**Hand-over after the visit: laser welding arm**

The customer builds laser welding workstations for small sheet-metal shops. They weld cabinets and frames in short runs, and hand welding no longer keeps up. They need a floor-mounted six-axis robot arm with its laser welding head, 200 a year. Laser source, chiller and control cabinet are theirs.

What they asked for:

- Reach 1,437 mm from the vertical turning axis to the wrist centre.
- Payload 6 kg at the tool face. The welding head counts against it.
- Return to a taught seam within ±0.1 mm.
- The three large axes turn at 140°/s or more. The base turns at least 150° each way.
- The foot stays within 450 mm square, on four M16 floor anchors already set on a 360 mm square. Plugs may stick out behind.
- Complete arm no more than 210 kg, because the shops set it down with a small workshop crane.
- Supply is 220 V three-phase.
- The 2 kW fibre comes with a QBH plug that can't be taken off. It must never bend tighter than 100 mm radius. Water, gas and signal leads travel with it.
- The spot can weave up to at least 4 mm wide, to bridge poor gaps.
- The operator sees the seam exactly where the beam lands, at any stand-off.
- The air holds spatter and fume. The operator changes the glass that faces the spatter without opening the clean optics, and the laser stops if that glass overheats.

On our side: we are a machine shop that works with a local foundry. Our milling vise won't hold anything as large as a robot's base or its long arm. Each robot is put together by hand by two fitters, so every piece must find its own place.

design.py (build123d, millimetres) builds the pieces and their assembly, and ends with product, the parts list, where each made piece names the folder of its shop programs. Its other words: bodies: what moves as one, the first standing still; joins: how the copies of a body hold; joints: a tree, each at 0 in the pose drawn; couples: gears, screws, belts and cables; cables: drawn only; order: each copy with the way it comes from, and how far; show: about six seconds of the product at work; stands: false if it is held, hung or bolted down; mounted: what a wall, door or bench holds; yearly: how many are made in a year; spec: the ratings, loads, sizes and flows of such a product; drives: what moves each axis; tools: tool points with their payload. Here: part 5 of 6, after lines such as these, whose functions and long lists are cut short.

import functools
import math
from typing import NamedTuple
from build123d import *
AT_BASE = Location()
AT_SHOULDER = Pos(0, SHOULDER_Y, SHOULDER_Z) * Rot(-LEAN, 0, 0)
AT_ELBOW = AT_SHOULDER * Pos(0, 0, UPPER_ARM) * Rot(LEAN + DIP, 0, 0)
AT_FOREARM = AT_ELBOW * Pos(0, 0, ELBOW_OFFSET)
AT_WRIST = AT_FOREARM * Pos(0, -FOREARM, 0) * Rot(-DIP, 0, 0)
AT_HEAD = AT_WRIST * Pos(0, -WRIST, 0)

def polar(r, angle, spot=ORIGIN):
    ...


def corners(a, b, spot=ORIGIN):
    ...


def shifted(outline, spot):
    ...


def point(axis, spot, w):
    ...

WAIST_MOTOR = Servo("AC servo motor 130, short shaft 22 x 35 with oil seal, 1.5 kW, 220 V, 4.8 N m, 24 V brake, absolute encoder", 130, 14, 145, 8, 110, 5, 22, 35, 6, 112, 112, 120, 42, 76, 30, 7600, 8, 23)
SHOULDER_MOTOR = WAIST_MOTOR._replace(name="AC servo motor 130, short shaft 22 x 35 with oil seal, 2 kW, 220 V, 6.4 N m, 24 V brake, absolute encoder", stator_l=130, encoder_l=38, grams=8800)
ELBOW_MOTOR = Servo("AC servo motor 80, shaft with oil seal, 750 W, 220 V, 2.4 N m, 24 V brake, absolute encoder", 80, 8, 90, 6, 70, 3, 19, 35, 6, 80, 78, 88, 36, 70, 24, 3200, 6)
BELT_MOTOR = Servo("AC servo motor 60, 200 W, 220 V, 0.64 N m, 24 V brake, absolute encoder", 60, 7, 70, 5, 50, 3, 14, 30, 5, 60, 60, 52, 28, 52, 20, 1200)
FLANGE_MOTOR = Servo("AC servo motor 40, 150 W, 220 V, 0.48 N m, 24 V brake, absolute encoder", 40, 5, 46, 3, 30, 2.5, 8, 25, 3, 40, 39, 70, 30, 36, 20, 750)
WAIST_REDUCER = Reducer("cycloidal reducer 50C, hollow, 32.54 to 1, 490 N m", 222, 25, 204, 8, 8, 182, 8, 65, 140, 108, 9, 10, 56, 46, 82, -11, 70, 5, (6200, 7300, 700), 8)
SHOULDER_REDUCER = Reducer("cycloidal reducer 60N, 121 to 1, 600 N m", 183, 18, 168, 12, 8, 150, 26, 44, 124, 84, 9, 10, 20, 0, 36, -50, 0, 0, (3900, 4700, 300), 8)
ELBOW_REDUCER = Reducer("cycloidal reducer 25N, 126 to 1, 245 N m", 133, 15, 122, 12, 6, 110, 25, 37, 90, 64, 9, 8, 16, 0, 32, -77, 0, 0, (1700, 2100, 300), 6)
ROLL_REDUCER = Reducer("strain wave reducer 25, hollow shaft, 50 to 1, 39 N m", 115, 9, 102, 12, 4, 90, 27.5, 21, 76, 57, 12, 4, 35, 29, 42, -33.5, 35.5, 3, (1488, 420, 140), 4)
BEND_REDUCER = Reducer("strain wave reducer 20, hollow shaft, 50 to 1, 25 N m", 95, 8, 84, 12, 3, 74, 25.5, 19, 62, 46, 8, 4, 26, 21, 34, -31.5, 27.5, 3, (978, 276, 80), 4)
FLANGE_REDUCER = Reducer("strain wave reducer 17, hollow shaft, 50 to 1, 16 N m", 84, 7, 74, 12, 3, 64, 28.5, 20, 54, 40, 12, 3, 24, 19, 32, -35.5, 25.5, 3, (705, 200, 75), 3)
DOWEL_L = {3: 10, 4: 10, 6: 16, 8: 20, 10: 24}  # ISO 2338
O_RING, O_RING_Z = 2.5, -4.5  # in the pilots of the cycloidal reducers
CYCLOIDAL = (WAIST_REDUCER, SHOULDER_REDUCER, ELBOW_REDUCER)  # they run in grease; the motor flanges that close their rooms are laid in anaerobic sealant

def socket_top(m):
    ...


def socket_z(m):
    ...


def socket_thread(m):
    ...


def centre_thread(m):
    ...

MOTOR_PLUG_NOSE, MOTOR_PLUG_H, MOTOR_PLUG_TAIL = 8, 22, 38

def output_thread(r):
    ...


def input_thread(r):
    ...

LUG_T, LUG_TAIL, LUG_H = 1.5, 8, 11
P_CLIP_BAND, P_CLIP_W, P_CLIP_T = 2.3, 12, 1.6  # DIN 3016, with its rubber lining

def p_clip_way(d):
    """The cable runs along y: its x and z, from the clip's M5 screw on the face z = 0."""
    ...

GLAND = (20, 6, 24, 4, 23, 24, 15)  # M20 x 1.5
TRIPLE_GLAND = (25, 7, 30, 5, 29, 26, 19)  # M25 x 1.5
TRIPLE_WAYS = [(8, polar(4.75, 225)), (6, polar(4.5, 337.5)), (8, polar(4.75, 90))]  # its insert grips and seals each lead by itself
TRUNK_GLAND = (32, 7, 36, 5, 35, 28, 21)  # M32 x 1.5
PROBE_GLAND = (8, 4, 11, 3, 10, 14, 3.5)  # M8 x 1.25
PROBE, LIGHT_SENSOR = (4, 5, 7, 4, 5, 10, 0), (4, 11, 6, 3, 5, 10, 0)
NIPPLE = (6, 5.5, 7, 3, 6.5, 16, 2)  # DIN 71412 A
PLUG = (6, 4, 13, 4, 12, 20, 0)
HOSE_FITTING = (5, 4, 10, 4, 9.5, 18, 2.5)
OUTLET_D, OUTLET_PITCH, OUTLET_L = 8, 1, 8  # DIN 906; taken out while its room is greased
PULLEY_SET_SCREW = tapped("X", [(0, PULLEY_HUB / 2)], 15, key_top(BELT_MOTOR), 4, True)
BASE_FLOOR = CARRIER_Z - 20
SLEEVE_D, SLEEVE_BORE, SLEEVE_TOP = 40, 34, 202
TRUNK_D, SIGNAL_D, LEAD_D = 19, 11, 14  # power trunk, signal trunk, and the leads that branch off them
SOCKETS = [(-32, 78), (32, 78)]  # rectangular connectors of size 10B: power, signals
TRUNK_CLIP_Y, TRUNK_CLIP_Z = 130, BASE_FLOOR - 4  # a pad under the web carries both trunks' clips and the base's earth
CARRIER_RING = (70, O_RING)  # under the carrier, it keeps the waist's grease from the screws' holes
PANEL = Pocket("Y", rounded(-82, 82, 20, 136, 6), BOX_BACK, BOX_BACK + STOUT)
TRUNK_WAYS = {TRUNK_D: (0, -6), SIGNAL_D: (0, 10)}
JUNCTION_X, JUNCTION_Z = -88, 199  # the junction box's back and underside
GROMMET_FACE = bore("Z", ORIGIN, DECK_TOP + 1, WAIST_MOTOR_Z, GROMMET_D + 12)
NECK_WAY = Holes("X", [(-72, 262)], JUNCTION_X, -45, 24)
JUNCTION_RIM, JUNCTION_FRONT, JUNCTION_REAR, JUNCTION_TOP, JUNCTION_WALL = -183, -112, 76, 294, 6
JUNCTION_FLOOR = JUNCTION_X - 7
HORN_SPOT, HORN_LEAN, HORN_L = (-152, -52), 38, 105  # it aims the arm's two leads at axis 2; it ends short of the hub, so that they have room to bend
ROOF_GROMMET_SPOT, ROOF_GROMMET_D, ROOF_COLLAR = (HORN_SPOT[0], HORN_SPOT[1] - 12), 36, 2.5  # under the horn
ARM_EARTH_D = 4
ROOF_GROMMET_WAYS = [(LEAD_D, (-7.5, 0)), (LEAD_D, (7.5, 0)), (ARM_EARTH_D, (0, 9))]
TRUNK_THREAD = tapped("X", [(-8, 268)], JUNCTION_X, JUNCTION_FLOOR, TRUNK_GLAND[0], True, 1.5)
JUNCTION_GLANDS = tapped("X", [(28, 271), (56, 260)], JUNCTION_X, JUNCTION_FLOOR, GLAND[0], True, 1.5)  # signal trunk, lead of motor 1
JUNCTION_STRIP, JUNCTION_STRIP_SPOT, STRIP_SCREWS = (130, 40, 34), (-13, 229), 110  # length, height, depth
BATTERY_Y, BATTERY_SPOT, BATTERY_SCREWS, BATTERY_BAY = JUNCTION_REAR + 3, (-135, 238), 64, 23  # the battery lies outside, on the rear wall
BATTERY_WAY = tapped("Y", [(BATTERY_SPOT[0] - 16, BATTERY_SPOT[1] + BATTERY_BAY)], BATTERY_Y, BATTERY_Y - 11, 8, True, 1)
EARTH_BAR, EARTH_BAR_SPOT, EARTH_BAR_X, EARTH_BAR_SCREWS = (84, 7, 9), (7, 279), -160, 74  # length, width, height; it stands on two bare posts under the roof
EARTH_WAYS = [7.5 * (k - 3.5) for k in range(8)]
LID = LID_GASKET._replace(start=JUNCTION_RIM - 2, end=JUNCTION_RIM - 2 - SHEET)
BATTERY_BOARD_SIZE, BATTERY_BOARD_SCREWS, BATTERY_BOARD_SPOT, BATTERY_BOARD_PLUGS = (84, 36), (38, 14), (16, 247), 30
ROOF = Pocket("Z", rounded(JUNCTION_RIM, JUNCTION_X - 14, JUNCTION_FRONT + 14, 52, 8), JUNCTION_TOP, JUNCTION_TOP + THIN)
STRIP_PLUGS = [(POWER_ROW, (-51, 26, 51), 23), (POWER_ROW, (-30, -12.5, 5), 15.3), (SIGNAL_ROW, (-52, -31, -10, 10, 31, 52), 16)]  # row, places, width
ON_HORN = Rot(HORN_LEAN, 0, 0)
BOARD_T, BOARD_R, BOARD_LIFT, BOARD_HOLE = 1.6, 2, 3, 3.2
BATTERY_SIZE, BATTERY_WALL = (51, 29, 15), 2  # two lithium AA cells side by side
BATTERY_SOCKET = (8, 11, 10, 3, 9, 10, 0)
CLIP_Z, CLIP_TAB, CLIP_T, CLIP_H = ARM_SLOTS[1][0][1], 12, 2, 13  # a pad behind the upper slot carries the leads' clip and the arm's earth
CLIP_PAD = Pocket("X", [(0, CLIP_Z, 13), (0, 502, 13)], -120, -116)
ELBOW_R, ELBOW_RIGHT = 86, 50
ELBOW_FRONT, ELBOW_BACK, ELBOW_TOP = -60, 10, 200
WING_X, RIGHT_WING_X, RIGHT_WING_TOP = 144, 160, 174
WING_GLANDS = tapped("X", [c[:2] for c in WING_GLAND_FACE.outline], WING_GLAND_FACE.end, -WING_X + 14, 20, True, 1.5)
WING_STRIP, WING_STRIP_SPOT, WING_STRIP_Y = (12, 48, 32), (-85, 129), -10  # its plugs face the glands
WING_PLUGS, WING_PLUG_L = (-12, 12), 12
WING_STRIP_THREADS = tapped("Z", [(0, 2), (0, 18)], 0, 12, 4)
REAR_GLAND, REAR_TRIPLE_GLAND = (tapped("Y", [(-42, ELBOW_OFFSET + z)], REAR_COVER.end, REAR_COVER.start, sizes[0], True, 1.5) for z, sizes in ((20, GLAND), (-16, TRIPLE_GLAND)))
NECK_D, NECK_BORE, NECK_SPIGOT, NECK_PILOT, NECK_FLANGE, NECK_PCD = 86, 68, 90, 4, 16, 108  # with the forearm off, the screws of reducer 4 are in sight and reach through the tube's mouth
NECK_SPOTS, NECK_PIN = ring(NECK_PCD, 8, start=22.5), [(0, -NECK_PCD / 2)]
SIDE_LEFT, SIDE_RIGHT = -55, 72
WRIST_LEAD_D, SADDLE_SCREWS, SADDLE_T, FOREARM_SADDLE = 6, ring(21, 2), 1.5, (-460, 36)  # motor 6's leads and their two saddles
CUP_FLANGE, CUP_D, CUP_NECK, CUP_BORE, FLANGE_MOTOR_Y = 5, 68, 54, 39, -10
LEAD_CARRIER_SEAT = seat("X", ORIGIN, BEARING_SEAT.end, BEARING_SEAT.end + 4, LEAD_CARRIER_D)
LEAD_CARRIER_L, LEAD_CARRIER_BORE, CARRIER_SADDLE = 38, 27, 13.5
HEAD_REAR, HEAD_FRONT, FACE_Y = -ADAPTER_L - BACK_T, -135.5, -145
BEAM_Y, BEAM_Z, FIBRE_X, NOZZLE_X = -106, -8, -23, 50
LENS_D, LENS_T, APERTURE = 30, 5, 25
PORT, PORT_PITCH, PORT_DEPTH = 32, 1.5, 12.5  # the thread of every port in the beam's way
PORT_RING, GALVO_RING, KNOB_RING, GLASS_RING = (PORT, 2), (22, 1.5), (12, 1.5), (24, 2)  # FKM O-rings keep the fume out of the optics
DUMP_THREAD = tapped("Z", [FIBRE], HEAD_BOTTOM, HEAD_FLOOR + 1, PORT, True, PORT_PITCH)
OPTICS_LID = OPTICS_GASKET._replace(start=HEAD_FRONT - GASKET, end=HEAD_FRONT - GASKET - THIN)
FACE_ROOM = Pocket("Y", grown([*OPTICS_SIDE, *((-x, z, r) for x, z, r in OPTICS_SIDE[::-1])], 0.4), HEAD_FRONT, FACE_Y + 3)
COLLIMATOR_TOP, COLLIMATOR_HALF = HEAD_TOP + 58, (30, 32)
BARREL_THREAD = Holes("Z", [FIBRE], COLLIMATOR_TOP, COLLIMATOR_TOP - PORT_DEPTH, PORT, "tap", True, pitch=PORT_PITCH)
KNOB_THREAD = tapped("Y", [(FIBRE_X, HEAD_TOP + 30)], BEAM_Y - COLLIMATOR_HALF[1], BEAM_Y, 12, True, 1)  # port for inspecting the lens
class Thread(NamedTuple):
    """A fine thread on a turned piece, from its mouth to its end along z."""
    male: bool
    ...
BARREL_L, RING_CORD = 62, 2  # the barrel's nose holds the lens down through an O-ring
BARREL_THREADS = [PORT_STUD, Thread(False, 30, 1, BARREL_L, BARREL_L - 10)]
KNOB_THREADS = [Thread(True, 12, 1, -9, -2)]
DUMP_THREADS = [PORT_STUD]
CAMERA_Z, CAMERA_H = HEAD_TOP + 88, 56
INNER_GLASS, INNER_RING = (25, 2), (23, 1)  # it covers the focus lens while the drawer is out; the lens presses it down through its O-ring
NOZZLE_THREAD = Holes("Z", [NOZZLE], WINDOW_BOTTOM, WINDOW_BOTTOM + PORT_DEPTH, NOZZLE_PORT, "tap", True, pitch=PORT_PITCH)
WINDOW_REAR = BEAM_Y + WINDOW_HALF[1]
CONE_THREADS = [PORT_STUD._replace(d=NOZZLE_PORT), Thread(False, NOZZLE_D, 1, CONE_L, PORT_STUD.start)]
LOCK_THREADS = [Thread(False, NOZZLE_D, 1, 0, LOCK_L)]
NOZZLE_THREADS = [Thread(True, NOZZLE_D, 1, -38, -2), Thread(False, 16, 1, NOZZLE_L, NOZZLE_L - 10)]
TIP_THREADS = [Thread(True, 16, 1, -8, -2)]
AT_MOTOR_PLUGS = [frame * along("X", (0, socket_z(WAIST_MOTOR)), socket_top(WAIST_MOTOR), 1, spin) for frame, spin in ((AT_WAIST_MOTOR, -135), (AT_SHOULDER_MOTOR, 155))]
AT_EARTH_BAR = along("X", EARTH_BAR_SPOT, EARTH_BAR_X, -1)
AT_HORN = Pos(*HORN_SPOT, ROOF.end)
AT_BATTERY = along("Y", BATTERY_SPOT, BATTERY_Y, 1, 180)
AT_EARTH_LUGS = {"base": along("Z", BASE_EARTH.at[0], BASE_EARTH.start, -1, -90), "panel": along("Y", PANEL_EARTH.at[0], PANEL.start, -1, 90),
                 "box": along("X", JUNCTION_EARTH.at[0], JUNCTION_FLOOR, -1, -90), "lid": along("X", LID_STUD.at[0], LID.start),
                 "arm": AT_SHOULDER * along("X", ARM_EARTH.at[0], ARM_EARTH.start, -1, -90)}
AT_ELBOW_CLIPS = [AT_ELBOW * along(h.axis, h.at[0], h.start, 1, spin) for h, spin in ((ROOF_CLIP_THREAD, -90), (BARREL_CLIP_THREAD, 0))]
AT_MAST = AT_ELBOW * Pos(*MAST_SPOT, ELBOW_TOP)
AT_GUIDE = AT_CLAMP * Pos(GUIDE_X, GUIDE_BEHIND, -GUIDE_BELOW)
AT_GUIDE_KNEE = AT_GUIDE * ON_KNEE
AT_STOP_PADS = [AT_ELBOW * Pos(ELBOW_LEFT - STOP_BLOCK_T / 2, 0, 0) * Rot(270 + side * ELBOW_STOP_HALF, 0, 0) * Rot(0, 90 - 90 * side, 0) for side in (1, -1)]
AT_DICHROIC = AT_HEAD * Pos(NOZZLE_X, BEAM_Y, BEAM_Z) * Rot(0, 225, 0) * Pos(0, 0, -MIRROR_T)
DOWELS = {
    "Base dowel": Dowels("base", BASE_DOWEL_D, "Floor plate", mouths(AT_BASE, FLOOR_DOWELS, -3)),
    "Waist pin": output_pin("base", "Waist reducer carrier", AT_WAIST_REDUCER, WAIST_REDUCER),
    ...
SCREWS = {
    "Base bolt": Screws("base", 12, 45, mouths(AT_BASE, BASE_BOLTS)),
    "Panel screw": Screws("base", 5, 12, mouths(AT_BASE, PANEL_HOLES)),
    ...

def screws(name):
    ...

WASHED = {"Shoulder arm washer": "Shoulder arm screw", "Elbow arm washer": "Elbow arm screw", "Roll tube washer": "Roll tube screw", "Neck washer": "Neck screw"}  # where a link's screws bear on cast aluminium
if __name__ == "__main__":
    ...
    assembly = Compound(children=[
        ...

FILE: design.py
        *screws("Bend case screw"),  # Bend case screw
        *screws("Bend pulley screw"),  # Bend pulley screw
        *screws("Bend set screw"),  # Bend set screw
        *screws("Bend motor screw"),  # Bend motor screw
        *screws("Bend plate screw"),  # Bend plate screw
        *screws("Stub screw"),  # Stub screw
        *screws("Saddle screw"),  # Saddle screw
        *screws("Side cover screw"),  # Side cover screw
        *screws("Belt cover screw"),  # Belt cover screw
        *screws("Wrist screw"),  # Wrist screw
        *screws("Lead carrier screw"),  # Lead carrier screw
        *screws("Flange case screw"),  # Flange case screw
        *screws("Flange motor screw"),  # Flange motor screw
        *screws("Wrist cap screw"),  # Wrist cap screw
        *screws("Coupling screw"),  # Coupling screw
        *screws("Coupling set screw"),  # Coupling set screw
        *screws("Tool flange screw"),  # Tool flange screw
        *screws("Adapter screw"),  # Adapter screw
        *screws("Tie screw"),  # Tie screw
        *screws("Galvo screw"),  # Galvo screw
        *screws("Holder screw"),  # Holder screw
        *screws("Centring screw"),  # Centring screw
        *screws("Optics lid screw"),  # Optics lid screw
        *screws("Monitor board screw"),  # Monitor board screw
        *screws("Display screw"),  # Display screw
        *screws("Face screw"),  # Face screw
        *screws("Collimator screw"),  # Collimator screw
        *screws("Window block screw"),  # Window block screw
        *screws("Drawer screw"),  # Drawer screw
    ])


# ---------------------------------------------------------------- the product
ORANGE, BLACK, GREY, RED, SILVER = "#ee3c20 paint", "black paint", "#666769 anodised", "#b81c30 anodised", "aluminium"
IRON, CAST_ALU, ALU, STEEL, GEAR_STEEL = "ductile iron", "aluminium A356", "aluminium 6061-T6", "steel C45", "case-hardening steel 16MnCr5"  # the foundry delivers A356 in its usual temper, T6
FRAMES = {"base": AT_BASE, "turret": AT_BASE, "upper arm": AT_SHOULDER, "elbow": AT_ELBOW, "forearm": AT_FOREARM, "wrist": AT_WRIST, "head": AT_HEAD}


def spot_in(frame, x=0, y=0, z=0):
    return [round(v, 3) for v in (frame * Pos(x, y, z)).position]


def way_in(frame, x=0, y=0, z=1):
    return [round(v, 6) for v in ((frame * Pos(x, y, z)).position - frame.position).normalized()]


def threads(*features):
    """Threads as the product lists them."""
    out = []
    for f in features:
        if isinstance(f, Thread):
            out.append({"male": f.male, "d": f.d, "pitch": f.pitch, "from": [0, 0, f.start], "to": [0, 0, f.end]})
        else:
            out += [{"male": False, "d": f.d, "pitch": f.pitch, "from": list(point(f.axis, spot, f.start)), "to": list(point(f.axis, spot, f.end))} for spot in f.at]
    return out


def made(material, finish, *screwed, **more):
    return {"material": material, "finish": finish, **({"threads": threads(*screwed)} if screwed else {}), **more}


def bought(name, material, finish, grams, *screwed, **more):
    return {"bought": name, **made(material, finish, *screwed, **more), "grams": grams}


def fitting(name, material, finish, grams, sizes, pitch):
    return bought(name, material, finish, grams, Thread(True, sizes[0], pitch, 0, -sizes[1]))


def motor_pieces(name, m):
    screwed = {"stator": [socket_thread(m)] if m.plug else [], "rotor": [centre_thread(m)] if m.centre else []}
    return {f"{name} motor {part}": bought(m.name, material, finish, round(share * m.grams), *screwed.get(part, [])) for part, material, finish, share in
            (("stator", "electrical steel in aluminium", BLACK, 0.58), ("rotor", "steel", "bright steel", 0.2), ("brake", "steel", BLACK, 0.18), ("encoder", "plastic", "black plastic", 0.04))}


def reducer_pieces(name, r):
    return {f"{name} reducer case": bought(r.name, "alloy steel", ORANGE if r in CYCLOIDAL else "grey steel", r.grams[0]),
            f"{name} reducer {'carrier' if r in CYCLOIDAL else 'output'}": bought(r.name, "bearing steel", "bright steel", r.grams[1], output_thread(r)),
            f"{name} reducer input": bought(r.name, "alloy steel", "bright steel", r.grams[2], *([input_thread(r)] if r.bore else []))}


MADE = {
    "Floor plate": made("mild steel S235", "#4e4246 paint"),
    "Base": made(IRON, ORANGE),
    "Connector plate": made("mild steel S235", BLACK),
    "Waist sleeve": made(STEEL, "blackened steel"),
    "Waist wheel": made(GEAR_STEEL, "ground steel"),
    "Waist pinion": made(GEAR_STEEL, "ground steel"),
    "Turret": made(IRON, ORANGE),
    "Waist dog": made(STEEL, "blackened steel"),
    "Dog buffer": made("rubber NBR", "black rubber"),
    "Stop sleeve": made(STEEL, "blackened steel"),
    "Stop buffer": made("TPU", "black rubber"),
    "Motor cap": made(CAST_ALU, BLACK),
    "Junction box": made(CAST_ALU, ORANGE),
    "Lid gasket": made("foam", "black rubber"),
    "Junction lid": made("steel DC01", BLACK),
    "Junction roof": made("steel DC01", BLACK),
    "Battery board": made("FR4", "green"),
    "Upper arm": made(CAST_ALU, ORANGE),
    "Hub cap": made("acetal (POM)", "black plastic"),
    "Elbow housing": made(CAST_ALU, ORANGE),
    "Stop block": made(STEEL, "blackened steel"),
    "Stop pad": made("rubber NBR", "black rubber"),
    "Wing cover": made("ABS V0", "black plastic"),
    "Roll pulley": made(ALU, SILVER),
    "Roll motor plate": made(ALU, BLACK),
    "Rear cover": made(ALU, ORANGE),
    "Roll sleeve": made(ALU, SILVER),
    "Mast foot": made(ALU, BLACK),
    "Mast": made("stainless steel 304", "polished stainless steel"),
    "Mast clamp": made(ALU, SILVER),
    "Guide tube": made("stainless steel 304", "polished stainless steel"),
    "Guide cap": made(ALU, SILVER),
    "Roll tube": made(CAST_ALU, ORANGE),
    "Forearm": made(CAST_ALU, ORANGE),
    "Gland plate": made(ALU, SILVER),
    "Side gasket": made("rubber NBR", "black rubber"),
    "Side cover": made(CAST_ALU, ORANGE),
    "Belt gasket": made("rubber NBR", "black rubber"),
    "Belt cover": made(CAST_ALU, ORANGE),
    "Bend pulley": made(ALU, SILVER),
    "Bend motor plate": made(ALU, BLACK),
    "Stub axle": made(STEEL, "blackened steel"),
    "Wrist body": made(ALU, ORANGE),
    "Motor cup": made(ALU, SILVER),
    "Coupling": made(STEEL, "blackened steel"),
    "Wrist cap": made(ALU, BLACK),
    "Tool flange": made(STEEL, "blackened steel"),
    "Head adapter": made(ALU, SILVER),
    "Head back plate": made(ALU, "#b9b9bc paint"),
    "Head body": made(ALU, "#b9b9bc anodised", DUMP_THREAD),
    "Optics gasket": made("rubber FKM", "black rubber"),
    "Optics lid": made(ALU, "black anodised"),
    "Head face plate": made(ALU, GREY),
    "Monitor board": made("FR4", "black"),
    "Display cover": made(ALU, "#58595b paint"),
    "Display pane": made("acrylic", "clear"),
    "Mirror holder": made(ALU, "black anodised"),
    "Collimator block": made(ALU, GREY, BARREL_THREAD, KNOB_THREAD),
    "Collimator barrel": made(ALU, "gold", *BARREL_THREADS),
    "Inspection knob": made(ALU, RED, *KNOB_THREADS),
    "Beam dump": made(ALU, "#7a1424 anodised", *DUMP_THREADS),
    "Window block": made(ALU, GREY, NOZZLE_THREAD),
    "Window drawer": made(ALU, RED),
    "Drawer gasket": made("rubber FKM", "black rubber"),
    "Nozzle cone": made(ALU, GREY, *CONE_THREADS),
    "Nozzle nut": made(ALU, GREY, *LOCK_THREADS),
    "Nozzle tube": made(ALU, SILVER, *NOZZLE_THREADS),
    "Nozzle tip": made("copper", "copper", *TIP_THREADS),
    "Lead horn": made(CAST_ALU, BLACK),
    "Lead carrier": made(ALU, SILVER),
    "Guide grommet": made("acetal (POM)", "black plastic"),
}
GALVO_NAME = "galvanometer servo motor 15 V with silica mirror and driver"
FIBRE_NAME = "QBH fibre connector 2 kW with receptacle"
CAMERA_NAME = "seam camera 1.2 megapixel 12 V, C-mount, with leads"
BEARING_NAME = "thin section bearing 61810-2RS, 50 x 65 x 7, radial, 6.1 kN, sealed on both sides, greased for life"
BOUGHT = {
    **motor_pieces("Waist", WAIST_MOTOR), **motor_pieces("Shoulder", SHOULDER_MOTOR), **motor_pieces("Elbow", ELBOW_MOTOR), **motor_pieces("Belt", BELT_MOTOR), **motor_pieces("Flange", FLANGE_MOTOR),
    **reducer_pieces("Waist", WAIST_REDUCER), **reducer_pieces("Shoulder", SHOULDER_REDUCER), **reducer_pieces("Elbow", ELBOW_REDUCER),
    **reducer_pieces("Roll", ROLL_REDUCER), **reducer_pieces("Bend", BEND_REDUCER), **reducer_pieces("Flange", FLANGE_REDUCER),
    **{f"{name} O-ring": {"bought": f"ORING {r.pilot - 4}x{O_RING}"} for name, r in zip(("Waist", "Shoulder", "Elbow"), CYCLOIDAL)},
    **{name: {"bought": f"{s.standard} M{s.m}x{s.length}", "finish": {"Dog screw": "zinc steel", "Neck screw": ORANGE}.get(name, "blackened steel")} for name, s in SCREWS.items()},
    "Anchor bolt": bought("floor anchor M16 with nut and washer", "steel", "blackened steel", 90),
    **{name: {"bought": f"ISO2338 {pins.d}x{DOWEL_L[pins.d]}"} for name, pins in DOWELS.items()},
    **{name: {"bought": f"ISO7089 M{SCREWS[screw].m}", **({"finish": ORANGE} if screw == "Neck screw" else {})} for name, screw in WASHED.items()},
    "Dog washer": bought("large washer 8.4 x 24 x 2", "steel", "zinc steel", 6),
    "Earth stud": {"bought": "STUD M4x10"},
    "Earth nut": {"bought": "ISO4032 M4"},
    "Earth lug": bought("right-angle ring terminal M4 for 2.5 mm2, with serrated washer", "tinned copper", "nickel", 1.5),
    "Sleeve O-ring": {"bought": f"ORING {SLEEVE_D + 2}x{O_RING}"},
    "Lens O-ring": {"bought": f"ORING {LENS_D - 2 * RING_CORD}x{RING_CORD}"},
    **{f"{name} O-ring": {"bought": f"ORING {d}x{cord}"} for name, (d, cord) in (("Carrier", CARRIER_RING), ("Port", PORT_RING), ("Galvo", GALVO_RING), ("Knob", KNOB_RING), ("Glass", GLASS_RING), ("Inner glass", INNER_RING))},
    "Thrust ring": bought("PTFE sealing ring for a 30 mm cover glass", "PTFE", "white plastic", 2),
    "Harness socket": bought("rectangular connector 10B, bulkhead, three modules, 500 V, to 40 A a pole", "aluminium", "grey paint", 160),
    "Waist seal": bought("rotary shaft seal 40 x 62 x 7, type AS with dust lip, nbr", "rubber", "black rubber", 27),
    "Waist grommet": bought("slit sealing insert for a 50 bore, cables of 19 and 11, epdm", "rubber", "black rubber", 25),
    "Motor plug": bought("angled hybrid servo plug M23, keyed, 630 V 30 A, with brake and encoder poles", "zinc", "black plastic", 110, Thread(True, WAIST_MOTOR.plug, 1, 0, -MOTOR_PLUG_NOSE)),
    "Screw plug": fitting("screw plug M6", "steel", "blackened steel", 15, PLUG, 1),
    "Purge vent": fitting("sintered vent M6", "stainless steel", "bright steel", 15, PLUG, 1),
    "Grease nipple": fitting("cone-head lubricator M6 with ball check", "zinc steel", "zinc steel", 3, NIPPLE, 1),
    "Outlet plug": bought("hexagon socket taper plug M8 x 1", "steel", "blackened steel", 2, Thread(True, OUTLET_D, OUTLET_PITCH, 0, -OUTLET_L)),
    "Cable gland": fitting("cable gland M20 x 1.5", "PA6", "black plastic", 9, GLAND, 1.5),
    "Trunk gland": fitting("cable gland M32 x 1.5", "PA6", "black plastic", 24, TRUNK_GLAND, 1.5),
    "Probe gland": fitting("cable gland M8 x 1.25", "brass", "nickel", 5, PROBE_GLAND, 1.25),
    "Window probe": fitting("spring-loaded contact thermistor NTC 10k, M4, its tip insulated by PEEK, 1 N, with lead", "stainless steel", "bright steel", 3, PROBE, 0.7),
    "Stray light sensor": fitting("screw-in infrared phototransistor M4, 30 V, with lead", "stainless steel", "bright steel", 3, LIGHT_SENSOR, 0.7),
    "Water plug": bought("hexagon socket sealing plug M5, precoated with sealing thread lock", "stainless steel", "bright steel", 0.5, Thread(True, 5, 0.8, 0, -5)),
    "Hose fitting": fitting("push-in fitting M5 for 6 mm hose", "brass", "nickel", 5, HOSE_FITTING, 0.8),
    "Triple gland": fitting("cable gland M25 x 1.5 with a three-hole insert, 8, 8 and 6", "PA6", "black plastic", 16, TRIPLE_GLAND, 1.5),
    "Roof grommet": bought("slit sealing insert for a 36 bore, cables of 14, 14 and 4, epdm", "rubber", "black rubber", 10),
    "Earth bar": bought("earth bar, 8 screw terminals to 10 mm2, 63 A, with serrated washers", "brass", "brass", 40),
    "Throat liner": bought("self-adhesive chafing strip 2 thick, polyurethane, cut to shape", "rubber", "black rubber", 12),
    **{name: bought(f"rubber-lined steel P-clip for a cable of {d}, band {P_CLIP_W} wide, M5", "steel", "black rubber", grams) for name, d, grams in
       (("Power trunk clip", TRUNK_D, 10), ("Signal trunk clip", SIGNAL_D, 7), ("Elbow clip", LEAD_D, 8))},
    "Arm clip": bought("hinged twin cable clip for two of 14", "PA6", "black plastic", 3),
    "Slot liner": bought("edge trim for an 8 mm wall, epdm, cut to length", "rubber", "black rubber", 8),
    "Gap seal": bought("self-adhesive closed-cell sealing strip 6 x 4, epdm", "foam", "black rubber", 1),
    "Board spacer": bought("nylon spacer 3.2 x 6 x 3", "PA6", "white plastic", 0.1),
    "Battery pack": bought("lithium battery pack 3.6 V 5.2 Ah, two ER14505 in a sleeve, with fuse and blocking diodes", "plastic", "black plastic", 40),
    "Battery case": bought("battery cover 55 x 49 x 17 with two ears", "ABS V0", "black plastic", 14),
    "Battery socket": fitting("keyed 2-pole panel connector M8 x 1, with the pack's plug", "brass", "nickel", 8, BATTERY_SOCKET, 1),
    "Junction terminals": bought("plug-in terminal block, keyed twin-entry plugs: 3 of 3 poles at 7.62, 630 V 41 A; 3 of 3 poles at 5.08, 400 V 16 A; 6 of 2 x 4 poles at 3.5, 160 V 8 A", "PA6", "grey plastic", 210),
    "Elbow terminals": bought("plug-in terminal block, 2 keyed plugs of 4 x 6 poles at 5, 400 V 16 A", "PA6", "grey plastic", 70, WING_STRIP_THREADS),
    "Motor pulley": bought("timing pulley HTD 5M, 24 teeth, 9 mm belt, bore 14, keyway", "aluminium 6061", SILVER, 42, PULLEY_SET_SCREW),
    "Roll belt": bought("timing belt round-tooth 5 mm, 9 wide, endless, 350 long, 70 teeth", "rubber", "black rubber", 12, flexible=True),
    "Bend belt": bought("timing belt round-tooth 5 mm, 9 wide, endless, 475 long, 95 teeth", "rubber", "black rubber", 16, flexible=True),
    "Bearing inner ring": bought(BEARING_NAME, "bearing steel", "ground steel", 20.7),
    "Bearing outer ring": bought(BEARING_NAME, "bearing steel", "ground steel", 23.6),
    "Bearing balls": bought(BEARING_NAME, "steel balls in a brass cage", "brass", 6.9),
    "Bearing seal": bought(BEARING_NAME, "rubber", "black rubber", 0.6),
    "Lead saddle": bought("rubber-lined twin cable saddle for two of 6, M3", "PA6", "black plastic", 0.6),
    "Galvo": bought(GALVO_NAME, "steel", BLACK, 110),
    "Galvo mirror": bought(GALVO_NAME, "steel", "chrome", 8),
    "Dichroic mirror": bought("dichroic mirror 34 x 26 x 3, 1080 nm", "glass", "clear", 6),
    "Collimator lens": bought("fused silica lens 30, f 75", "glass", "clear", 7),
    "Focus lens": bought("fused silica lens 30, f 200", "glass", "clear", 7),
    "Cover glass": bought("fused silica window 30 x 2", "glass", "clear", 3),
    "Inner glass": bought("fused silica window 25 x 2", "glass", "clear", 2),
    "Fibre socket": bought(FIBRE_NAME, "stainless steel", "bright steel", 180, Thread(True, 30, 1, 0, -8)),
    "Fibre plug": bought(FIBRE_NAME, "stainless steel", "bright steel", 260),
    "Fibre guard": bought(FIBRE_NAME, "plastic", "black plastic", 24),
    "Signal socket": bought("panel socket M16 with 12-pole plug", "brass", "black plastic", 45, Thread(True, 16, 1.5, 0, -10)),
    "Camera tube": bought("camera lens tube f 100, C-mount", "aluminium", GREY, 150, Thread(True, PORT, PORT_PITCH, 0, -9), Thread(True, 25.4, 0.794, 88, 92)),
    "Camera": bought(CAMERA_NAME, "aluminium", "#8e1626 paint", 160, Thread(False, 25.4, 0.794, 0, 6)),
    "Camera plug": bought(CAMERA_NAME, "plastic", "black plastic", 12),
}


def one(*names):
    """The first copy of each piece."""
    return [name if name[-1].isdigit() else f"{name}-1" for name in names]


def some(name, first, last):
    return [f"{name}-{k}" for k in range(first, last + 1)]


def all_screws(name):
    return some(name, 1, len(SCREWS[name].places))


def all_dowels(name):
    return some(name, 1, len(DOWELS[name].places))


def all_washers(name):
    return some(name, 1, len(SCREWS[WASHED[name]].places))


def motor(name, copy=1, parts=("stator", "brake", "encoder")):
    return [f"{name} motor {part}-{copy}" for part in parts]


def whole_motor(name, copy=1):
    return motor(name, copy) + motor(name, copy, ("rotor",))


def reducer(name):
    return one(*(piece for piece in BOUGHT if piece.startswith(f"{name} reducer")))


BODIES = {
    "base": one("Floor plate", "Base", "Waist reducer carrier"),
    "turret": one("Turret", "Waist reducer case", "Waist O-ring", "Waist seal", "Waist dog", "Dog washer", "Shoulder reducer case", "Shoulder O-ring", "Motor cap", "Stop sleeve", "Grease nipple", "Junction box",
                  "Junction lid", "Junction roof", "Roof grommet", "Lead horn", "Earth bar", "Battery board", "Battery pack", "Battery case", "Junction terminals", "Earth stud", "Earth nut", "Grease nipple-3") + some("Earth lug", 3, 4) + some("Outlet plug", 1, 2)
              + one("Waist grommet", "Dog buffer", "Stop buffer", "Lid gasket", "Trunk gland", "Battery socket") + some("Motor plug", 1, 2)
              + motor("Waist") + motor("Shoulder") + some("Screw plug", 1, 5) + some("Cable gland", 1, 2) + some("Board spacer", 1, 4),
    "upper arm": one("Upper arm", "Hub cap", "Shoulder reducer carrier", "Elbow reducer carrier", "Arm clip", "Slot liner", "Throat liner", "Earth lug-5"),

    "elbow": one("Elbow housing", "Elbow reducer case", "Elbow O-ring", "Stop block", "Grease nipple-2", "Outlet plug-3", "Roll reducer case", "Roll belt", "Roll motor plate", "Rear cover", "Roll sleeve", "Mast foot", "Mast",
                 "Mast clamp", "Guide tube", "Guide cap", "Gap seal", "Elbow terminals", "Triple gland") + some("Elbow clip", 1, 2) + some("Stop pad", 1, 2) + some("Guide grommet", 1, 2) + motor("Elbow") + motor("Belt") + some("Wing cover", 1, 2) + some("Cable gland", 3, 5),
    "forearm": one("Roll reducer output", "Roll tube", "Forearm", "Side gasket", "Side cover", "Belt gasket", "Belt cover", "Bend reducer case", "Bend belt", "Bend motor plate", "Stub axle", "Bearing inner ring", "Lead saddle-2") + motor("Belt", 2)
               + one("Gland plate", "Cable gland-6"),
    "wrist": one("Wrist body", "Bend reducer output", "Bearing outer ring", "Bearing balls", "Motor cup", "Flange reducer case", "Wrist cap", "Lead carrier", "Lead saddle") + some("Bearing seal", 1, 2) + motor("Flange"),
    "head": one("Flange reducer output", "Tool flange", "Head adapter", "Head back plate", "Head body", "Head face plate", "Monitor board", "Display cover", "Display pane", "Galvo", "Mirror holder",
                "Dichroic mirror", "Collimator block", "Collimator lens", "Focus lens", "Inner glass", "Inner glass O-ring", "Cover glass", "Collimator barrel", "Fibre socket", "Fibre plug", "Fibre guard", "Inspection knob", "Beam dump", "Purge vent", "Signal socket",
                "Camera tube", "Camera", "Window block", "Window drawer", "Nozzle cone", "Nozzle tube", "Nozzle tip") + some("Board spacer", 5, 8) + some("Lens O-ring", 1, 2) + some("Hose fitting", 1, 5) + some("Camera plug", 1, 2)
            + one("Optics gasket", "Optics lid", "Galvo O-ring", "Knob O-ring", "Glass O-ring", "Thrust ring", "Drawer gasket", "Water plug", "Window probe", "Stray light sensor", "Probe gland", "Nozzle nut") + some("Port O-ring", 1, 3),
    "waist gear": one("Waist reducer input", "Waist wheel"),
    "waist rotor": one("Waist motor rotor", "Waist pinion"),
    "shoulder rotor": one("Shoulder motor rotor", "Shoulder reducer input"),
    "elbow rotor": one("Elbow motor rotor", "Elbow reducer input"),
    "roll input": one("Roll reducer input", "Roll pulley"),
    "roll rotor": one("Belt motor rotor", "Motor pulley"),
    "bend input": one("Bend reducer input", "Bend pulley"),
    "bend rotor": one("Belt motor rotor-2", "Motor pulley-2"),
    "flange rotor": one("Flange motor rotor", "Coupling", "Flange reducer input"),
    "swing mirror": one("Galvo mirror"),
}
for screw_name, screw_set in SCREWS.items():
    BODIES[screw_set.body] += all_screws(screw_name)
for dowel_name, dowel_set in DOWELS.items():
    BODIES[dowel_set.body] += all_dowels(dowel_name)
for washer_name, screw_name in WASHED.items():
    BODIES[SCREWS[screw_name].body] += all_washers(washer_name)

UP, DOWN, LEFT, RIGHT, AHEAD, BACK = (0, 0, 1), (0, 0, -1), (-1, 0, 0), (1, 0, 0), (0, -1, 0), (0, 1, 0)


def hinge(name, on, moves, frame, way=UP, limits=None, drawn=0):
    return {"name": name, "type": "hinge", "on": on, "moves": moves, "at": spot_in(frame), "axis": way_in(frame, *way), **({"range": [v - drawn for v in limits]} if limits else {})}


def geared(follows, drive, ratio, name):
    return {"follows": follows, "drive": drive, "ratio": ratio, "between": reducer(name)[:0:-1], "unit": True}


def drive(joint, name, rated, peak, speed, copy=1):
    return {"joint": joint, "by": motor(name, copy, ("stator", "rotor")), "rated": rated, "peak": peak, "speed": speed, "brake": True}


def put(names, way=None, travel=0, frame=AT_BASE):
    names = [name if name[0] == "@" else one(name)[0] for name in ([names] if isinstance(names, str) else names)]
    return {"put": names, **({"from": way_in(frame, *way), "travel": travel} if way else {})}


def tighten(name):
    s = SCREWS[name]
    return put(all_screws(name), UP, s.length + 2, s.places[0])


def tighten_each(name, travel):
    """Screws that go in from different sides."""
    return [put(copy, UP, travel, place) for copy, place in zip(all_screws(name), SCREWS[name].places)]


def behind_neck(copies, travel):
    """Washers and screws of the neck's flange come in from the side, and then along their holes."""
    return [{"put": [copy], "path": [[travel * v for v in way_in(AT_FOREARM, *AHEAD)], [NECK_PCD * v for v in way_in(AT_FOREARM, *point("Y", spot, 0).normalized())]]} for copy, spot in zip(copies, NECK_SPOTS)]


def press(name, way, frame=AT_BASE):
    return put(all_dowels(name), way, DOWEL_L[DOWELS[name].d] + 5, frame)


def group(name, *steps):
    return {"group": name, "steps": list(steps)}


# O-rings are stretched over their pilots ("opened"), and belts are laid on while their motors are slack ("wound")
ORDER = [
    put("Floor plate"), press("Base dowel", UP),
    group("waist",
          put("Turret"), put("Waist seal", DOWN, 45),
          group("waist reducer", put(reducer("Waist")), {"put": one("Waist O-ring"), "in_place": "opened"}, press("Waist pin", DOWN), put("Waist wheel", UP, 10), tighten("Wheel screw")),
          put("@waist reducer", DOWN, 35), tighten("Waist case screw"),
          group("waist motor", put(whole_motor("Waist")), put("Waist pinion", DOWN, 30), tighten("Pinion set screw")),
          put("@waist motor", UP, 45), tighten("Waist motor screw"), put("Motor plug", UP, 10, AT_MOTOR_PLUGS[0]),
          group("base", put("Base"), put("Carrier O-ring", UP, 80)),
          put("@base", DOWN, 85), tighten("Carrier screw"), put("Sleeve O-ring", DOWN, 70), put("Waist sleeve", DOWN, 210), tighten("Waist sleeve screw"), put("Waist grommet", UP, 20),
          put("Earth lug", DOWN, 80), tighten("Base earth screw"), put(["Power trunk clip", "Signal trunk clip"], DOWN, 80), tighten("Trunk clip screw")),
    put("@waist", UP, 15), tighten("Base bolt"), put("Anchor bolt", UP, 20),
    group("panel", put("Connector plate"), put("Earth lug-2", AHEAD, 5), tighten("Panel earth screw")), put("@panel", BACK, 20), tighten("Panel screw"), put(some("Harness socket", 1, 2), BACK, 16), tighten("Socket screw"),
    put("Waist dog", AHEAD, 16), put("Dog buffer", AHEAD, 16), put("Dog washer", AHEAD, 5), tighten("Dog screw"),
    group("shoulder reducer", put(reducer("Shoulder")[:2]), {"put": one("Shoulder O-ring"), "in_place": "opened"}, press("Shoulder pin", LEFT)),
    put("@shoulder reducer", LEFT, 80), tighten("Shoulder case screw"),
    group("shoulder motor", put(whole_motor("Shoulder")), put("Shoulder reducer input", LEFT, 30), put("Shoulder draw bolt", LEFT, 72)),
    put("@shoulder motor", RIGHT, 170), tighten("Shoulder motor screw"), {"put": ["Motor plug-2"], "path": [[0, 0, -MOTOR_PLUG_NOSE - 1], [70, 0, 0]]}, put("Motor cap", RIGHT, 145), tighten("Cap screw"),
    put(some("Screw plug", 1, 3) + one("Grease nipple", "Grease nipple-3"), UP, 10), put("Outlet plug", UP, 12), put("Outlet plug-2", BACK, 12),
    put("Screw plug-4", DOWN, 10), put(some("Screw plug", 5, 6), LEFT, 10),
    group("shoulder stop", put("Stop sleeve"), put("Stop buffer", RIGHT, 36)), put("@shoulder stop", LEFT, 12), tighten("Shoulder stop screw"),
    group("junction box", put("Junction box"), put(some("Cable gland", 1, 2) + one("Trunk gland"), RIGHT, 10), put("Roof grommet", UP, 14),
          put("Junction roof", UP, 5), tighten("Roof screw"), put("Lead horn", UP, 5), tighten("Horn screw"),
          put("Earth lug-3", LEFT, 95), tighten("Box earth screw"), put("Battery socket", BACK, 14),
          group("battery", put("Battery case"), put("Battery pack", AHEAD, 18)), put("@battery", BACK, 15), tighten("Battery screw")),
    put("@junction box", LEFT, 90), tighten("Junction box screw"), put("Junction terminals", LEFT, 95), tighten("Junction terminal screw"), put("Earth bar", LEFT, 30), tighten("Earth bar screw"),
    group("lid", put("Junction lid"), put("Earth stud", LEFT, 12), put("Earth lug-4", RIGHT, 12), put("Earth nut", RIGHT, 12),
          put(some("Board spacer", 1, 4), RIGHT, 5), put("Battery board", RIGHT, 5), tighten("Battery board screw")),
    put("Lid gasket", LEFT, 5), put("@lid", LEFT, 20), tighten("Lid screw"),
    group("upper arm", put("Upper arm"), put("Earth lug-5", LEFT, 65), tighten("Arm earth screw"), put("Arm clip", LEFT, 65), tighten("Clip screw"), put("Slot liner", LEFT, 16), {"put": one("Throat liner"), "path": [[75 * v for v in way_in(AT_SHOULDER, *DOWN)], [-70, 0, 0]]}),
    put("@upper arm", LEFT, 35), put(all_washers("Shoulder arm washer"), LEFT, 65), tighten("Shoulder arm screw"),
    group("elbow",
          put("Elbow housing"),
          group("elbow reducer", put(reducer("Elbow")[:2]), {"put": one("Elbow O-ring"), "in_place": "opened"}, press("Elbow pin", LEFT)),
          put("@elbow reducer", LEFT, 190), tighten("Elbow case screw"),
          group("elbow stop", put("Stop block"), *[put(name, UP, 5, place) for name, place in zip(some("Stop pad", 1, 2), AT_STOP_PADS)]), put("@elbow stop", LEFT, 12), tighten("Elbow stop screw"),
          put(["Grease nipple-2", "Outlet plug-3"], RIGHT, 10),
          group("elbow motor", put(whole_motor("Elbow")), put("Elbow reducer input", LEFT, 30), put("Elbow draw bolt", LEFT, 92)), put("@elbow motor", RIGHT, 130), tighten("Elbow motor screw"),
          group("roll reducer", put(reducer("Roll")), press("Roll pin", AHEAD, AT_ELBOW), put("Roll pulley", BACK, 6, AT_ELBOW), tighten("Roll pulley screw")),
          put("@roll reducer", AHEAD, 65, AT_ELBOW), tighten("Roll case screw"),
          group("roll motor", put(whole_motor("Belt")), put("Roll motor plate", AHEAD, 35, AT_ELBOW), tighten("Roll motor screw"), put("Motor pulley", AHEAD, 25, AT_ELBOW), tighten("Roll set screw")),
          put("@roll motor", BACK, 30, AT_ELBOW), {"put": one("Roll belt"), "in_place": "wound"}, tighten("Roll plate screw"),
          group("rear cover", put("Rear cover"), put("Gap seal", RIGHT, 5), put("Triple gland", BACK, 10, AT_ELBOW), put("Cable gland-5", BACK, 10, AT_ELBOW)),
          put("@rear cover", BACK, 10, AT_ELBOW), tighten("Rear cover screw"), put("Roll sleeve", BACK, 115, AT_ELBOW), tighten("Roll sleeve screw"),
          put(some("Cable gland", 3, 4), LEFT, 10), *[put(name, UP, 5, place) for name, place in zip(some("Elbow clip", 1, 2), AT_ELBOW_CLIPS)], *tighten_each("Elbow clip screw", 12),
          put("Elbow terminals", AHEAD, 55, AT_ELBOW), tighten("Elbow terminal screw"), put(some("Wing cover", 1, 2), AHEAD, 30, AT_ELBOW), tighten("Wing cover screw")),
    put("@elbow", RIGHT, 80), put(all_washers("Elbow arm washer"), LEFT, 50), tighten("Elbow arm screw"), put("Hub cap", LEFT, 30), tighten("Hub cap screw"),
    group("roll tube", put("Roll tube"), press("Neck pin", AHEAD, AT_FOREARM)), put("@roll tube", AHEAD, 40, AT_FOREARM), put(all_washers("Roll tube washer"), AHEAD, 190, AT_FOREARM), tighten("Roll tube screw"),
    group("forearm", put("Forearm"), group("gland plate", put("Gland plate"), put("Cable gland-6", AHEAD, 10, AT_FOREARM)), put("@gland plate", BACK, 30, AT_FOREARM), tighten("Gland plate screw")),
    put("@forearm", AHEAD, 10, AT_FOREARM), *behind_neck(all_washers("Neck washer"), 10), *behind_neck(all_screws("Neck screw"), 32),
    group("wrist", put("Wrist body"), put("Wrist cap", BACK, 5), tighten("Wrist cap screw")), put("@wrist", AHEAD, 195, AT_WRIST),
    group("bend reducer", put(reducer("Bend")), press("Bend pin", LEFT)), put("@bend reducer", RIGHT, 40), tighten("Bend case screw"), tighten("Wrist screw"),
    put("Lead carrier", LEFT, 30), put(["Bearing inner ring", "Bearing outer ring", "Bearing balls", *some("Bearing seal", 1, 2)], LEFT, 38), put("Stub axle", LEFT, 38), tighten("Stub screw"),
    put("Bend pulley", RIGHT, 6), tighten("Bend pulley screw"),
    group("bend motor", put(whole_motor("Belt", 2)), put("Bend motor plate", RIGHT, 35), tighten("Bend motor screw"), put("Motor pulley-2", RIGHT, 25), tighten("Bend set screw")),
    put("@bend motor", RIGHT, 105), {"put": one("Bend belt"), "in_place": "wound"}, tighten("Bend plate screw"),
    group("flange drive", put(reducer("Flange")), press("Flange pin", AHEAD), put("Coupling", BACK, 6), tighten("Coupling screw"), put("Motor cup", BACK, 60), put(whole_motor("Flange"), BACK, 30), tighten("Flange motor screw"),
          *tighten_each("Coupling set screw", 25)),
    put("@flange drive", AHEAD, 185), tighten("Flange case screw"), put(some("Lead saddle", 1, 2), LEFT, 10), tighten("Lead carrier screw"), tighten("Saddle screw"),
    put("Belt gasket", RIGHT, 35), put("Belt cover", RIGHT, 35), tighten("Belt cover screw"), put("Side gasket", LEFT, 12), put("Side cover", LEFT, 12), tighten("Side cover screw"),
    put("Tool flange", AHEAD, 8), tighten("Tool flange screw"), press("Tool pin", AHEAD),
    group("adapter", put("Head adapter"), press("Adapter pin", AHEAD), put("Head back plate", AHEAD, 8), press("Head dowel", AHEAD)), put("@adapter", AHEAD, 8), tighten("Adapter screw"),
    group("head",
          put("Head body"), press("Galvo pin", AHEAD), press("Holder pin", RIGHT), press("Window dowel", DOWN), tighten("Centring screw"),
          put("Galvo O-ring", AHEAD, 60), put(["Galvo", "Galvo mirror"], AHEAD, 100), tighten("Galvo screw"),
          group("fixed mirror", put("Mirror holder"), put("Dichroic mirror", UP, 5, AT_DICHROIC)), {"put": ["@fixed mirror"], "path": [[-4, 0, 0], [0, -60, 0]]}, tighten("Holder screw"),
          put("Optics gasket", AHEAD, 5), put("Optics lid", AHEAD, 5), tighten("Optics lid screw"),
          put(some("Port O-ring", 1, 2), UP, 5), put("Port O-ring-3", DOWN, 5), put("Beam dump", DOWN, 12), put("Purge vent", LEFT, 8), put("Probe gland", RIGHT, 8), put("Signal socket", UP, 12),
          group("collimator", put("Collimator block"), put("Collimator lens", UP, 22), put("Lens O-ring", UP, 18), put("Hose fitting", LEFT, 6), put("Hose fitting-2", RIGHT, 6),
                put("Knob O-ring", AHEAD, 5), put("Inspection knob", AHEAD, 12)),
          put("@collimator", UP, 8), tighten("Collimator screw"), put("Collimator barrel", UP, 15), put(["Fibre socket", "Fibre plug", "Fibre guard"], UP, 35),
          put("Camera tube", UP, 12), put(["Camera", "Camera plug-1", "Camera plug-2"], UP, 8),
          group("window", put("Window block"), put("Inner glass", UP, 12), put("Inner glass O-ring", UP, 10), put("Focus lens", UP, 10), put("Lens O-ring-2", UP, 5), put(some("Hose fitting", 3, 5) + one("Window probe", "Stray light sensor"), BACK, 20), put("Water plug", RIGHT, 8),
                group("drawer", put("Window drawer"), put("Drawer gasket", BACK, 55), put("Glass O-ring", UP, 8), put("Cover glass", UP, 6), put("Thrust ring", UP, 5)), put("@drawer", AHEAD, 55), tighten("Drawer screw")),
          put("@window", DOWN, 8), tighten("Window block screw"), put("Nozzle cone", DOWN, 12),
          group("nozzle", put("Nozzle tube"), put("Nozzle nut", UP, 28), put("Nozzle tip", DOWN, 10)), put("@nozzle", DOWN, 20)),
    put("@head", AHEAD, 10), tighten("Tie screw"),
    group("face", put("Head face plate"), put(some("Board spacer", 5, 8), AHEAD, 5), put("Monitor board", AHEAD, 5), tighten("Monitor board screw"), put("Display cover", AHEAD, 12), tighten("Display screw"), put("Display pane", AHEAD, 3)),
    put("@face", AHEAD, 8), tighten("Face screw"),
    put("Mast foot", UP, 5, AT_MAST), tighten("Mast foot screw"), put("Mast", UP, 35, AT_MAST), tighten("Mast set screw"), put("Mast clamp", UP, 40, AT_MAST), tighten("Clamp set screw"),
    group("guide", put("Guide tube"), put("Guide grommet", DOWN, 10, AT_GUIDE), put("Guide grommet-2", UP, 10, AT_GUIDE_KNEE), *tighten_each("Guide grommet screw", 8)),
    put("@guide", RIGHT, 40), put("Guide cap", RIGHT, 15), tighten("Guide cap screw"),
]


def cable(d, *stops, finish="black rubber", aside=(0, 0, 0)):
    """Each stop is a body, a point in its frame, and a heading, unless the cable runs on from the stop before to the next."""
    spots = [Vector(spot_in(FRAMES[body], *(Vector(p) + Vector(aside)))) for body, p, *_ in stops]
    through = []
    for k, (body, _, *heading) in enumerate(stops):
        way = way_in(FRAMES[body], *heading[0]) if heading else list(((spots[k + 1] - spots[k]).normalized() + (spots[k] - spots[k - 1]).normalized()).normalized())
        through.append([body, list(spots[k]), way])
    return {"d": d, "finish": finish, "through": through}


BATTERY_BOARD_X = LID.start + BOARD_LIFT + BOARD_T
STRIP_FACE = JUNCTION_FLOOR - JUNCTION_STRIP[2]
WING_PLUG_X, WING_STRIP_RIGHT = WING_STRIP_SPOT[0] - WING_STRIP[0] / 2 - WING_PLUG_L, WING_STRIP_SPOT[0] + WING_STRIP[0] / 2
(PLUG_3, PLUG_1, PLUG_2), WRIST_PLUGS, SIGNAL_PLUGS = (shifted([(y, row) for y in places], JUNCTION_STRIP_SPOT) for row, places, _ in STRIP_PLUGS)
TRUNK_CORES = corners(3.5, 3.5, TRUNK_THREAD.at[0])


def stop_at(body, place, way):
    """A stop at a place of the product, heading one of that place's ways."""
    own = FRAMES[body].inverse() * place
    return body, own.position, way_in(own, *way)


TRUNK_BEND, TRUNK_RISE = 60, BASE_FLOOR + 6  # the power trunk's radius where it curls in and rises, and the height at which it is upright
TRUNK_CURL = (-TRUNK_BEND, TRUNK_WAYS[TRUNK_D][1] + TRUNK_BEND)
TRUNK_TURN, TRUNK_TURN_END = TRUNK_BEND + math.hypot(*TRUNK_CURL), math.degrees(math.atan2(TRUNK_CURL[1], TRUNK_CURL[0]))


def trunk(d, x, gland, *descent):
    """From a connector through its clip, one loose turn round the inside of the base, up the waist's sleeve, and through the grommet into the junction box.
    Between clip and grommet more than 1 m is free to twist: under 170 degrees a metre at the ends of axis 1.."""
    way = TRUNK_WAYS[d]
    rise = TRUNK_CURL[1] - way[1]
    turn = [(polar(TRUNK_TURN, a), a) for a in (TRUNK_TURN_END + 36 * k for k in range(4, 0, -1))] + [(polar(TRUNK_BEND, a, TRUNK_CURL), a) for a in (TRUNK_TURN_END * k / 5 for k in range(5, 0, -1))]
    return cable(d, ("base", (x, PANEL.end - 12, 66), AHEAD), ("base", (x, TRUNK_CLIP_Y, TRUNK_CLIP_Z - p_clip_way(d)[1]), AHEAD), *(("base", spot) for spot in descent),
                 *(("base", (*spot, TRUNK_RISE - rise), (*polar(1, a - 90), 0)) for spot, a in turn),
                 *(("base", (0, *polar(rise, a, (TRUNK_CURL[1], TRUNK_RISE))), (0, *polar(1, a - 90))) for a in (270, 240, 210, 180)),
                 ("turret", (*way, GROMMET_FACE.end - 2), UP), ("turret", (JUNCTION_X + 30, *gland), LEFT), ("turret", (JUNCTION_FLOOR - 4, *gland), LEFT))


def loom(d, start, plug, rise):
    """Unsheathed cores, from where a cable enters the junction box round to the face of a plug."""
    half = (Vector(0, *plug) - Vector(0, *start)) / 2
    return cable(d, ("turret", (JUNCTION_FLOOR - 4, *start), LEFT), ("turret", (STRIP_FACE, *start), LEFT), ("turret", Vector(STRIP_FACE - rise, *start) + half, half), ("turret", (STRIP_FACE, *plug), RIGHT), finish="grey plastic")


def motor_lead(entry, plug, *stops):
    return cable(LEAD_D, ("turret", (JUNCTION_FLOOR - 4, *entry), RIGHT), *(("turret", *stop) for stop in stops), stop_at("turret", AT_MOTOR_PLUGS[plug] * Pos(MOTOR_PLUG_TAIL, 0, MOTOR_PLUG_H), LEFT))


def at_lug(body, lug, way):
    return stop_at(body, AT_EARTH_LUGS[lug] * Pos(LUG_TAIL, 0, LUG_H), way)


def at_earth_bar(terminal, way=AHEAD):
    return stop_at("turret", AT_EARTH_BAR * Pos(EARTH_WAYS[terminal], EARTH_BAR[1] / 2, EARTH_BAR[2] / 2), way)


def earth_wire(body, lug, *stops):
    return cable(3, *((body, *stop) for stop in stops), at_lug(body, lug, DOWN), finish=GREEN_YELLOW)


def earth_core(start, terminal, *spots):
    """From a lug, or from the end of a cable's sheath, to a terminal of its own on the earth bar."""
    return cable(3, start, *(("turret", spot) for spot in spots), at_earth_bar(terminal), finish=GREEN_YELLOW)


def sheath_end(entry, up):
    return "turret", (JUNCTION_FLOOR - 4, entry[0], entry[1] + up), LEFT


def under_roof(way, aside=0):
    """Where a lead of the arm ends, under the roof's grommet."""
    x, y = shifted([ROOF_GROMMET_WAYS[way][1]], ROOF_GROMMET_SPOT)[0]
    return "turret", (x, y + aside, JUNCTION_TOP - 10), DOWN


def over_shoulder(way, horn, arm):
    """Gripped by the roof's grommet, then loose: through the horn, across axis 2, and in a wave up the arm, which holds 28 of slack at the longest pose.
    Over the shoulder's whole range the leads keep a radius of 49 or more. Inside horn and arm."""
    body, foot, _ = under_roof(way)
    return [(body, foot, UP), (body, (*foot[:2], ROOF.end), UP), *((body, spot) for spot in horn), *(("upper arm", spot) for spot in arm)]


def arm_lead(side, gland, below, *loop):
    """From the junction box through the arm's clip and upper slot, round the elbow, to a plug in the wing. Between clip and gland it keeps a radius of 3.5 diameters over the whole of axis 3."""
    x, y, (gland_y, gland_z) = CLIP_PAD.end - CLIP_H, side * LEAD_D / 2, WING_GLANDS.at[gland]
    return cable(LEAD_D, *below, ("upper arm", (x, y, CLIP_Z + 2), UP), *loop, ("elbow", (-WING_X - 22, gland_y, gland_z), RIGHT), ("elbow", (-WING_X + 8, gland_y, gland_z), RIGHT),
                 ("elbow", (WING_PLUG_X, gland_y, gland_z + 11), (1, 0, 0.75)))


def from_elbow_terminals(terminal, gland):
    return [("elbow", (WING_STRIP_RIGHT, *terminal), (1, 0.2, 0)), *(("elbow", point("Y", gland, y), BACK) for y in (ELBOW_BACK, 42))]


def through_clip(clip, way, aside=0):
    """The stops at both edges of one of the elbow's clips."""
    x, z = p_clip_way(LEAD_D)
    return [stop_at("elbow", AT_ELBOW_CLIPS[clip] * Pos(x + aside, side * way * P_CLIP_W / 2, z), (0, way, 0)) for side in (-1, 1)]


def wrist_lead(side, window, bow):
    """One of motor 6's two leads: out of the forearm's window, through both saddles with a free bow of 236 between them, and through the lead carrier into the motor's socket.
    Axis 5 only bends the bow, to a radius of 23 at the ends of its range.."""
    z, lift = side * WRIST_LEAD_D / 2, WRIST_LEAD_D / 2
    y, end = FLANGE_MOTOR_Y - socket_z(FLANGE_MOTOR), LEAD_CARRIER_SEAT.end - LEAD_CARRIER_L - lift
    return cable(WRIST_LEAD_D, ("forearm", (-3, LEAD_END, z), AHEAD), *(("forearm", spot) for spot in window), ("forearm", (SIDE_LEFT - lift, FOREARM_SADDLE[0], FOREARM_SADDLE[1] + z), AHEAD),
                 *(("forearm", spot) for spot in bow), ("wrist", (end, CARRIER_SADDLE, z), AHEAD),
                 ("wrist", (-64.7, 0.8, z), (1, -1, 0)), ("wrist", (-52, -4.5, z), RIGHT), ("wrist", (-38.6, 1.2, z), (1, 1, 0)), ("wrist", (-socket_top(FLANGE_MOTOR), y, z), RIGHT))


GREEN_YELLOW, LEAD_END = "#9bbf1e plastic", -350  # the forearm's lead branches in the neck
TRIPLE_SPOTS = shifted([spot for _, spot in TRIPLE_WAYS], REAR_TRIPLE_GLAND.at[0])
PLUG_TOP = COLLIMATOR_TOP + BARREL_L + 226
CAMERA_TOP = CAMERA_Z + CAMERA_H + 44
SPLIT = ("head", (FIBRE_X + 16, BEAM_Y, PLUG_TOP + 30), DOWN)  # where the thin leads leave the wrap
HOSE_Y, TRAY_Y, MONITOR_Y = WINDOW_REAR + HOSE_FITTING[5], (OPTICS_LID.end + FACE_ROOM.end) / 2, FACE_Y - 6.5

# Rails, all from the cabinet through the two connectors of the base:
#   220 V three-phase from six drives, peak 27, 33, 15, 5, 5 and 5 A for motors 1 to 6; 24 V 3 A for the six brakes: power trunk.
#   Its cores are 6 x 2.5 (motors 1, 2), 3 x 1 (motor 3), 9 x 0.5 (motors 4 to 6), 7 x 0.5 (brakes) and 2.5 mm2 of earth.
#   5 V 1 A and the data pairs of the six encoders: signal trunk. 3.6 V 1 mA from the battery pack, by the battery board, keeps their count; the pack is changed with the power on and the box shut.
#   Motors 1 and 2 have a hybrid lead each (4 x 2.5 mm2, brake, encoder), motors 3 and 6 a power-and-brake lead and an encoder lead, motors 4 and 5 a hybrid lead each.
#   Every rail is fused in the cabinet. Earth goes from the power connector to base and connector plate, and up the power trunk to the earth bar in the junction box.
#   Box, lid, upper arm, the leads of motors 1 and 2 and both leads of the arm each have a terminal of their own on that bar; every motor's lead takes the earth on to its frame and link.
#   The stop buttons on cabinet and pendant open the drives' contactors and the brakes' 24 V.
# The process bundle brings the fibre, water, gas, +-15 V 2 A for the galvanometer, and 12 V 0.5 A for camera and monitor board, whose output is in the laser's interlock.
#   It slides in the guide's bushes, and draws its slack from the length that hangs behind the robot. Water runs through fibre plug, collimator block and window block.
CABLES = [
    trunk(TRUNK_D, SOCKETS[0][0], TRUNK_THREAD.at[0], (-17, 85, 62), (43, 40, 55), (101, -16, 41), (101, -90, 29)),
    trunk(SIGNAL_D, SOCKETS[1][0], JUNCTION_GLANDS.at[0], (43, 91, 67), (89, 38, 61), (121, -21, 56), (102, -91, 48)),
    loom(7, TRUNK_CORES[3], (PLUG_1[0] + 5, PLUG_1[1] - 2), 22), loom(7, TRUNK_CORES[1], PLUG_2, 28), loom(5, TRUNK_CORES[0], PLUG_3, 22), loom(7, TRUNK_CORES[2], WRIST_PLUGS[0], 27),
    loom(8, JUNCTION_GLANDS.at[0], SIGNAL_PLUGS[5], 33), loom(7, JUNCTION_GLANDS.at[1], (PLUG_1[0] - 5, PLUG_1[1]), 25), loom(7, NECK_WAY.at[0], (PLUG_2[0] + 7, PLUG_2[1]), 42),
    earth_wire("base", "panel", ((SOCKETS[0][0], PANEL.end - 12, 100), AHEAD), ((-16, 184, 94), (1, 0, -0.4))),
    earth_wire("base", "base", ((SOCKETS[0][0] - 13, PANEL.end - 12, 54), AHEAD), ((-32, 169, 39),), ((-9, 146, 41),)),
    earth_core(under_roof(0, 4), 1, (-170, -53, 254), (-176, -25, 252)),
    earth_core(under_roof(1, 4), 2, (-148, -51, 263), (-160, -30, 254), (-163, -11, 260)),
    earth_core(at_lug("turret", "box", UP), 3, (-124, -33, 266), (-154, -11, 250)),
    earth_core(at_lug("turret", "lid", UP), 4, (-143, -64, 236), (-147, -99, 241), (-173, -87, 213), (-168, -30, 214), (-164, 0, 239)),  # its loop lets the lid come off
    earth_core(sheath_end(TRUNK_THREAD.at[0], 7.5), 5, (-120, -2, 276), (-149, 13, 257)),
    earth_core(sheath_end(NECK_WAY.at[0], -5), 6, (-124, -57, 256), (-130, -5, 251), (-150, 19, 252)),
    earth_core(sheath_end(JUNCTION_GLANDS.at[1], 5), 7, (-121, 51, 264), (-153, 37, 259)),
    cable(ARM_EARTH_D, at_earth_bar(0, BACK), ("turret", (-164, -28, 251)), ("turret", (-156, -50, 255)),  # the upper arm's earth, in a black sleeve
          *over_shoulder(2, [(-152, -71, 341), (-156, -108, 382)], [(-161, 30, -26), (-154, -2, 25), (-137, -6, 91), (-114, 18, 151), (-106, 36, 230), (-115, 15, 308), (-124, 4, 397), (-133, 28, 466), (-154, 32, 510), (-151, 15, 521)]),
          at_lug("upper arm", "arm", DOWN)),
    motor_lead(JUNCTION_GLANDS.at[1], 0, ((JUNCTION_X + 22, *JUNCTION_GLANDS.at[1]), RIGHT), ((-11, 44, 315), (-0.06, 0.08, 1)), ((-32, 105, 367), (0, 1, 0.1)), ((-4, 179, 344), (1, 0.9, -0.9))),
    motor_lead(NECK_WAY.at[0], 1, ((-45, *NECK_WAY.at[0]), RIGHT), ((15, -76, 300), (0.6, -0.2, 1))),
    *[cable(1.6, stop_at("turret", AT_BATTERY * Pos(-11, BATTERY_SIZE[1] / 2, z), BACK), stop_at("turret", AT_BATTERY * Pos(-2.5, BATTERY_BAY, z), RIGHT), stop_at("turret", AT_BATTERY * Pos(11.5, BATTERY_BAY, z), RIGHT), finish=finish)
      for finish, z in (("red plastic", 5), ("black plastic", 7.5))],
    *[cable(1.6, ("turret", point("Y", BATTERY_WAY.at[0], BATTERY_WAY.end), AHEAD), ("turret", (-150, 39, 236)), ("turret", (-149, 19, 231)), ("turret", (-157, -5, 239)),
            ("turret", (BATTERY_BOARD_X, BATTERY_BOARD_SPOT[0] - BATTERY_BOARD_PLUGS, BATTERY_BOARD_SPOT[1]), LEFT), finish=finish, aside=(0, 0, z)) for finish, z in (("red plastic", 1.25), ("black plastic", -1.25))],
    cable(4, ("turret", (BATTERY_BOARD_X, BATTERY_BOARD_SPOT[0] + BATTERY_BOARD_PLUGS, BATTERY_BOARD_SPOT[1]), RIGHT), ("turret", (-164, 48, 230), DOWN), ("turret", (-164, 26, 212), AHEAD), ("turret", (-160, -6, 212), AHEAD),
          ("turret", (STRIP_FACE, *SIGNAL_PLUGS[2]), RIGHT), finish="grey plastic"),
    *[cable(7, under_roof(way), ("turret", spot), ("turret", (STRIP_FACE, plug[0] + y, plug[1] + z), RIGHT), finish="grey plastic")
      for way, spot, plug, y, z in ((0, (-154, -66, 250), PLUG_3, 3, -2), (1, (-147, -52, 253), WRIST_PLUGS[0], -4, 2))],
    arm_lead(-1, 1, over_shoulder(1, [(-145, -76, 336), (-148, -113, 379)], [(-153, 25, -29), (-149, -11, 24), (-129, -19, 92), (-110, 5, 155), (-101, 27, 229), (-103, 13, 311), (-119, -8, 386)]),
             ("upper arm", (-162, -6, 520), (-1, 0, 0.55)), ("upper arm", (-206, -13, 574), (-0.3, -0.2, 1)), ("upper arm", (-221, -41, 657), (-0.07, -0.5, 1))),
    arm_lead(1, 0, over_shoulder(0, [(-160, -78, 339), (-161, -114, 376)], [(-167, 24, -31), (-163, -6, 26), (-146, -4, 93), (-125, 22, 154), (-115, 33, 227), (-123, -2, 324), (-132, 0, 381)]),
             ("upper arm", (-161, 8, 518), (-1, 0, 0.5)), ("upper arm", (-201, 33, 574), (-0.1, 0.55, 1)), ("upper arm", (-214, 34, 655), (-0.65, -1, 1.1))),
    # A limp braid lies round these leads from the horn to the hub; it slides on them and takes no load.
    cable(30, stop_at("turret", AT_HORN * ON_HORN * Pos(0, 0, HORN_L - 10), UP), ("upper arm", (-160, 26, -31)), ("upper arm", (-156, -8, 22), (0.15, -0.45, 1)), finish="black fabric"),
    cable(8, *from_elbow_terminals((-33, 111), TRIPLE_SPOTS[0]), ("elbow", (-26, 88, 93)), ("elbow", (14, 94, 43)), *through_clip(1, 1, -3),
          ("elbow", (24, 86, -99)), ("elbow", (59, 74, -148)), ("elbow", (110, 53, -172)), ("elbow", (138, 27, -140)), ("elbow", (118, 7, -97), (-1, -0.35, 1)),
          ("elbow", (ELBOW_RIGHT - socket_z(ELBOW_MOTOR), 0, -socket_top(ELBOW_MOTOR)), UP)),
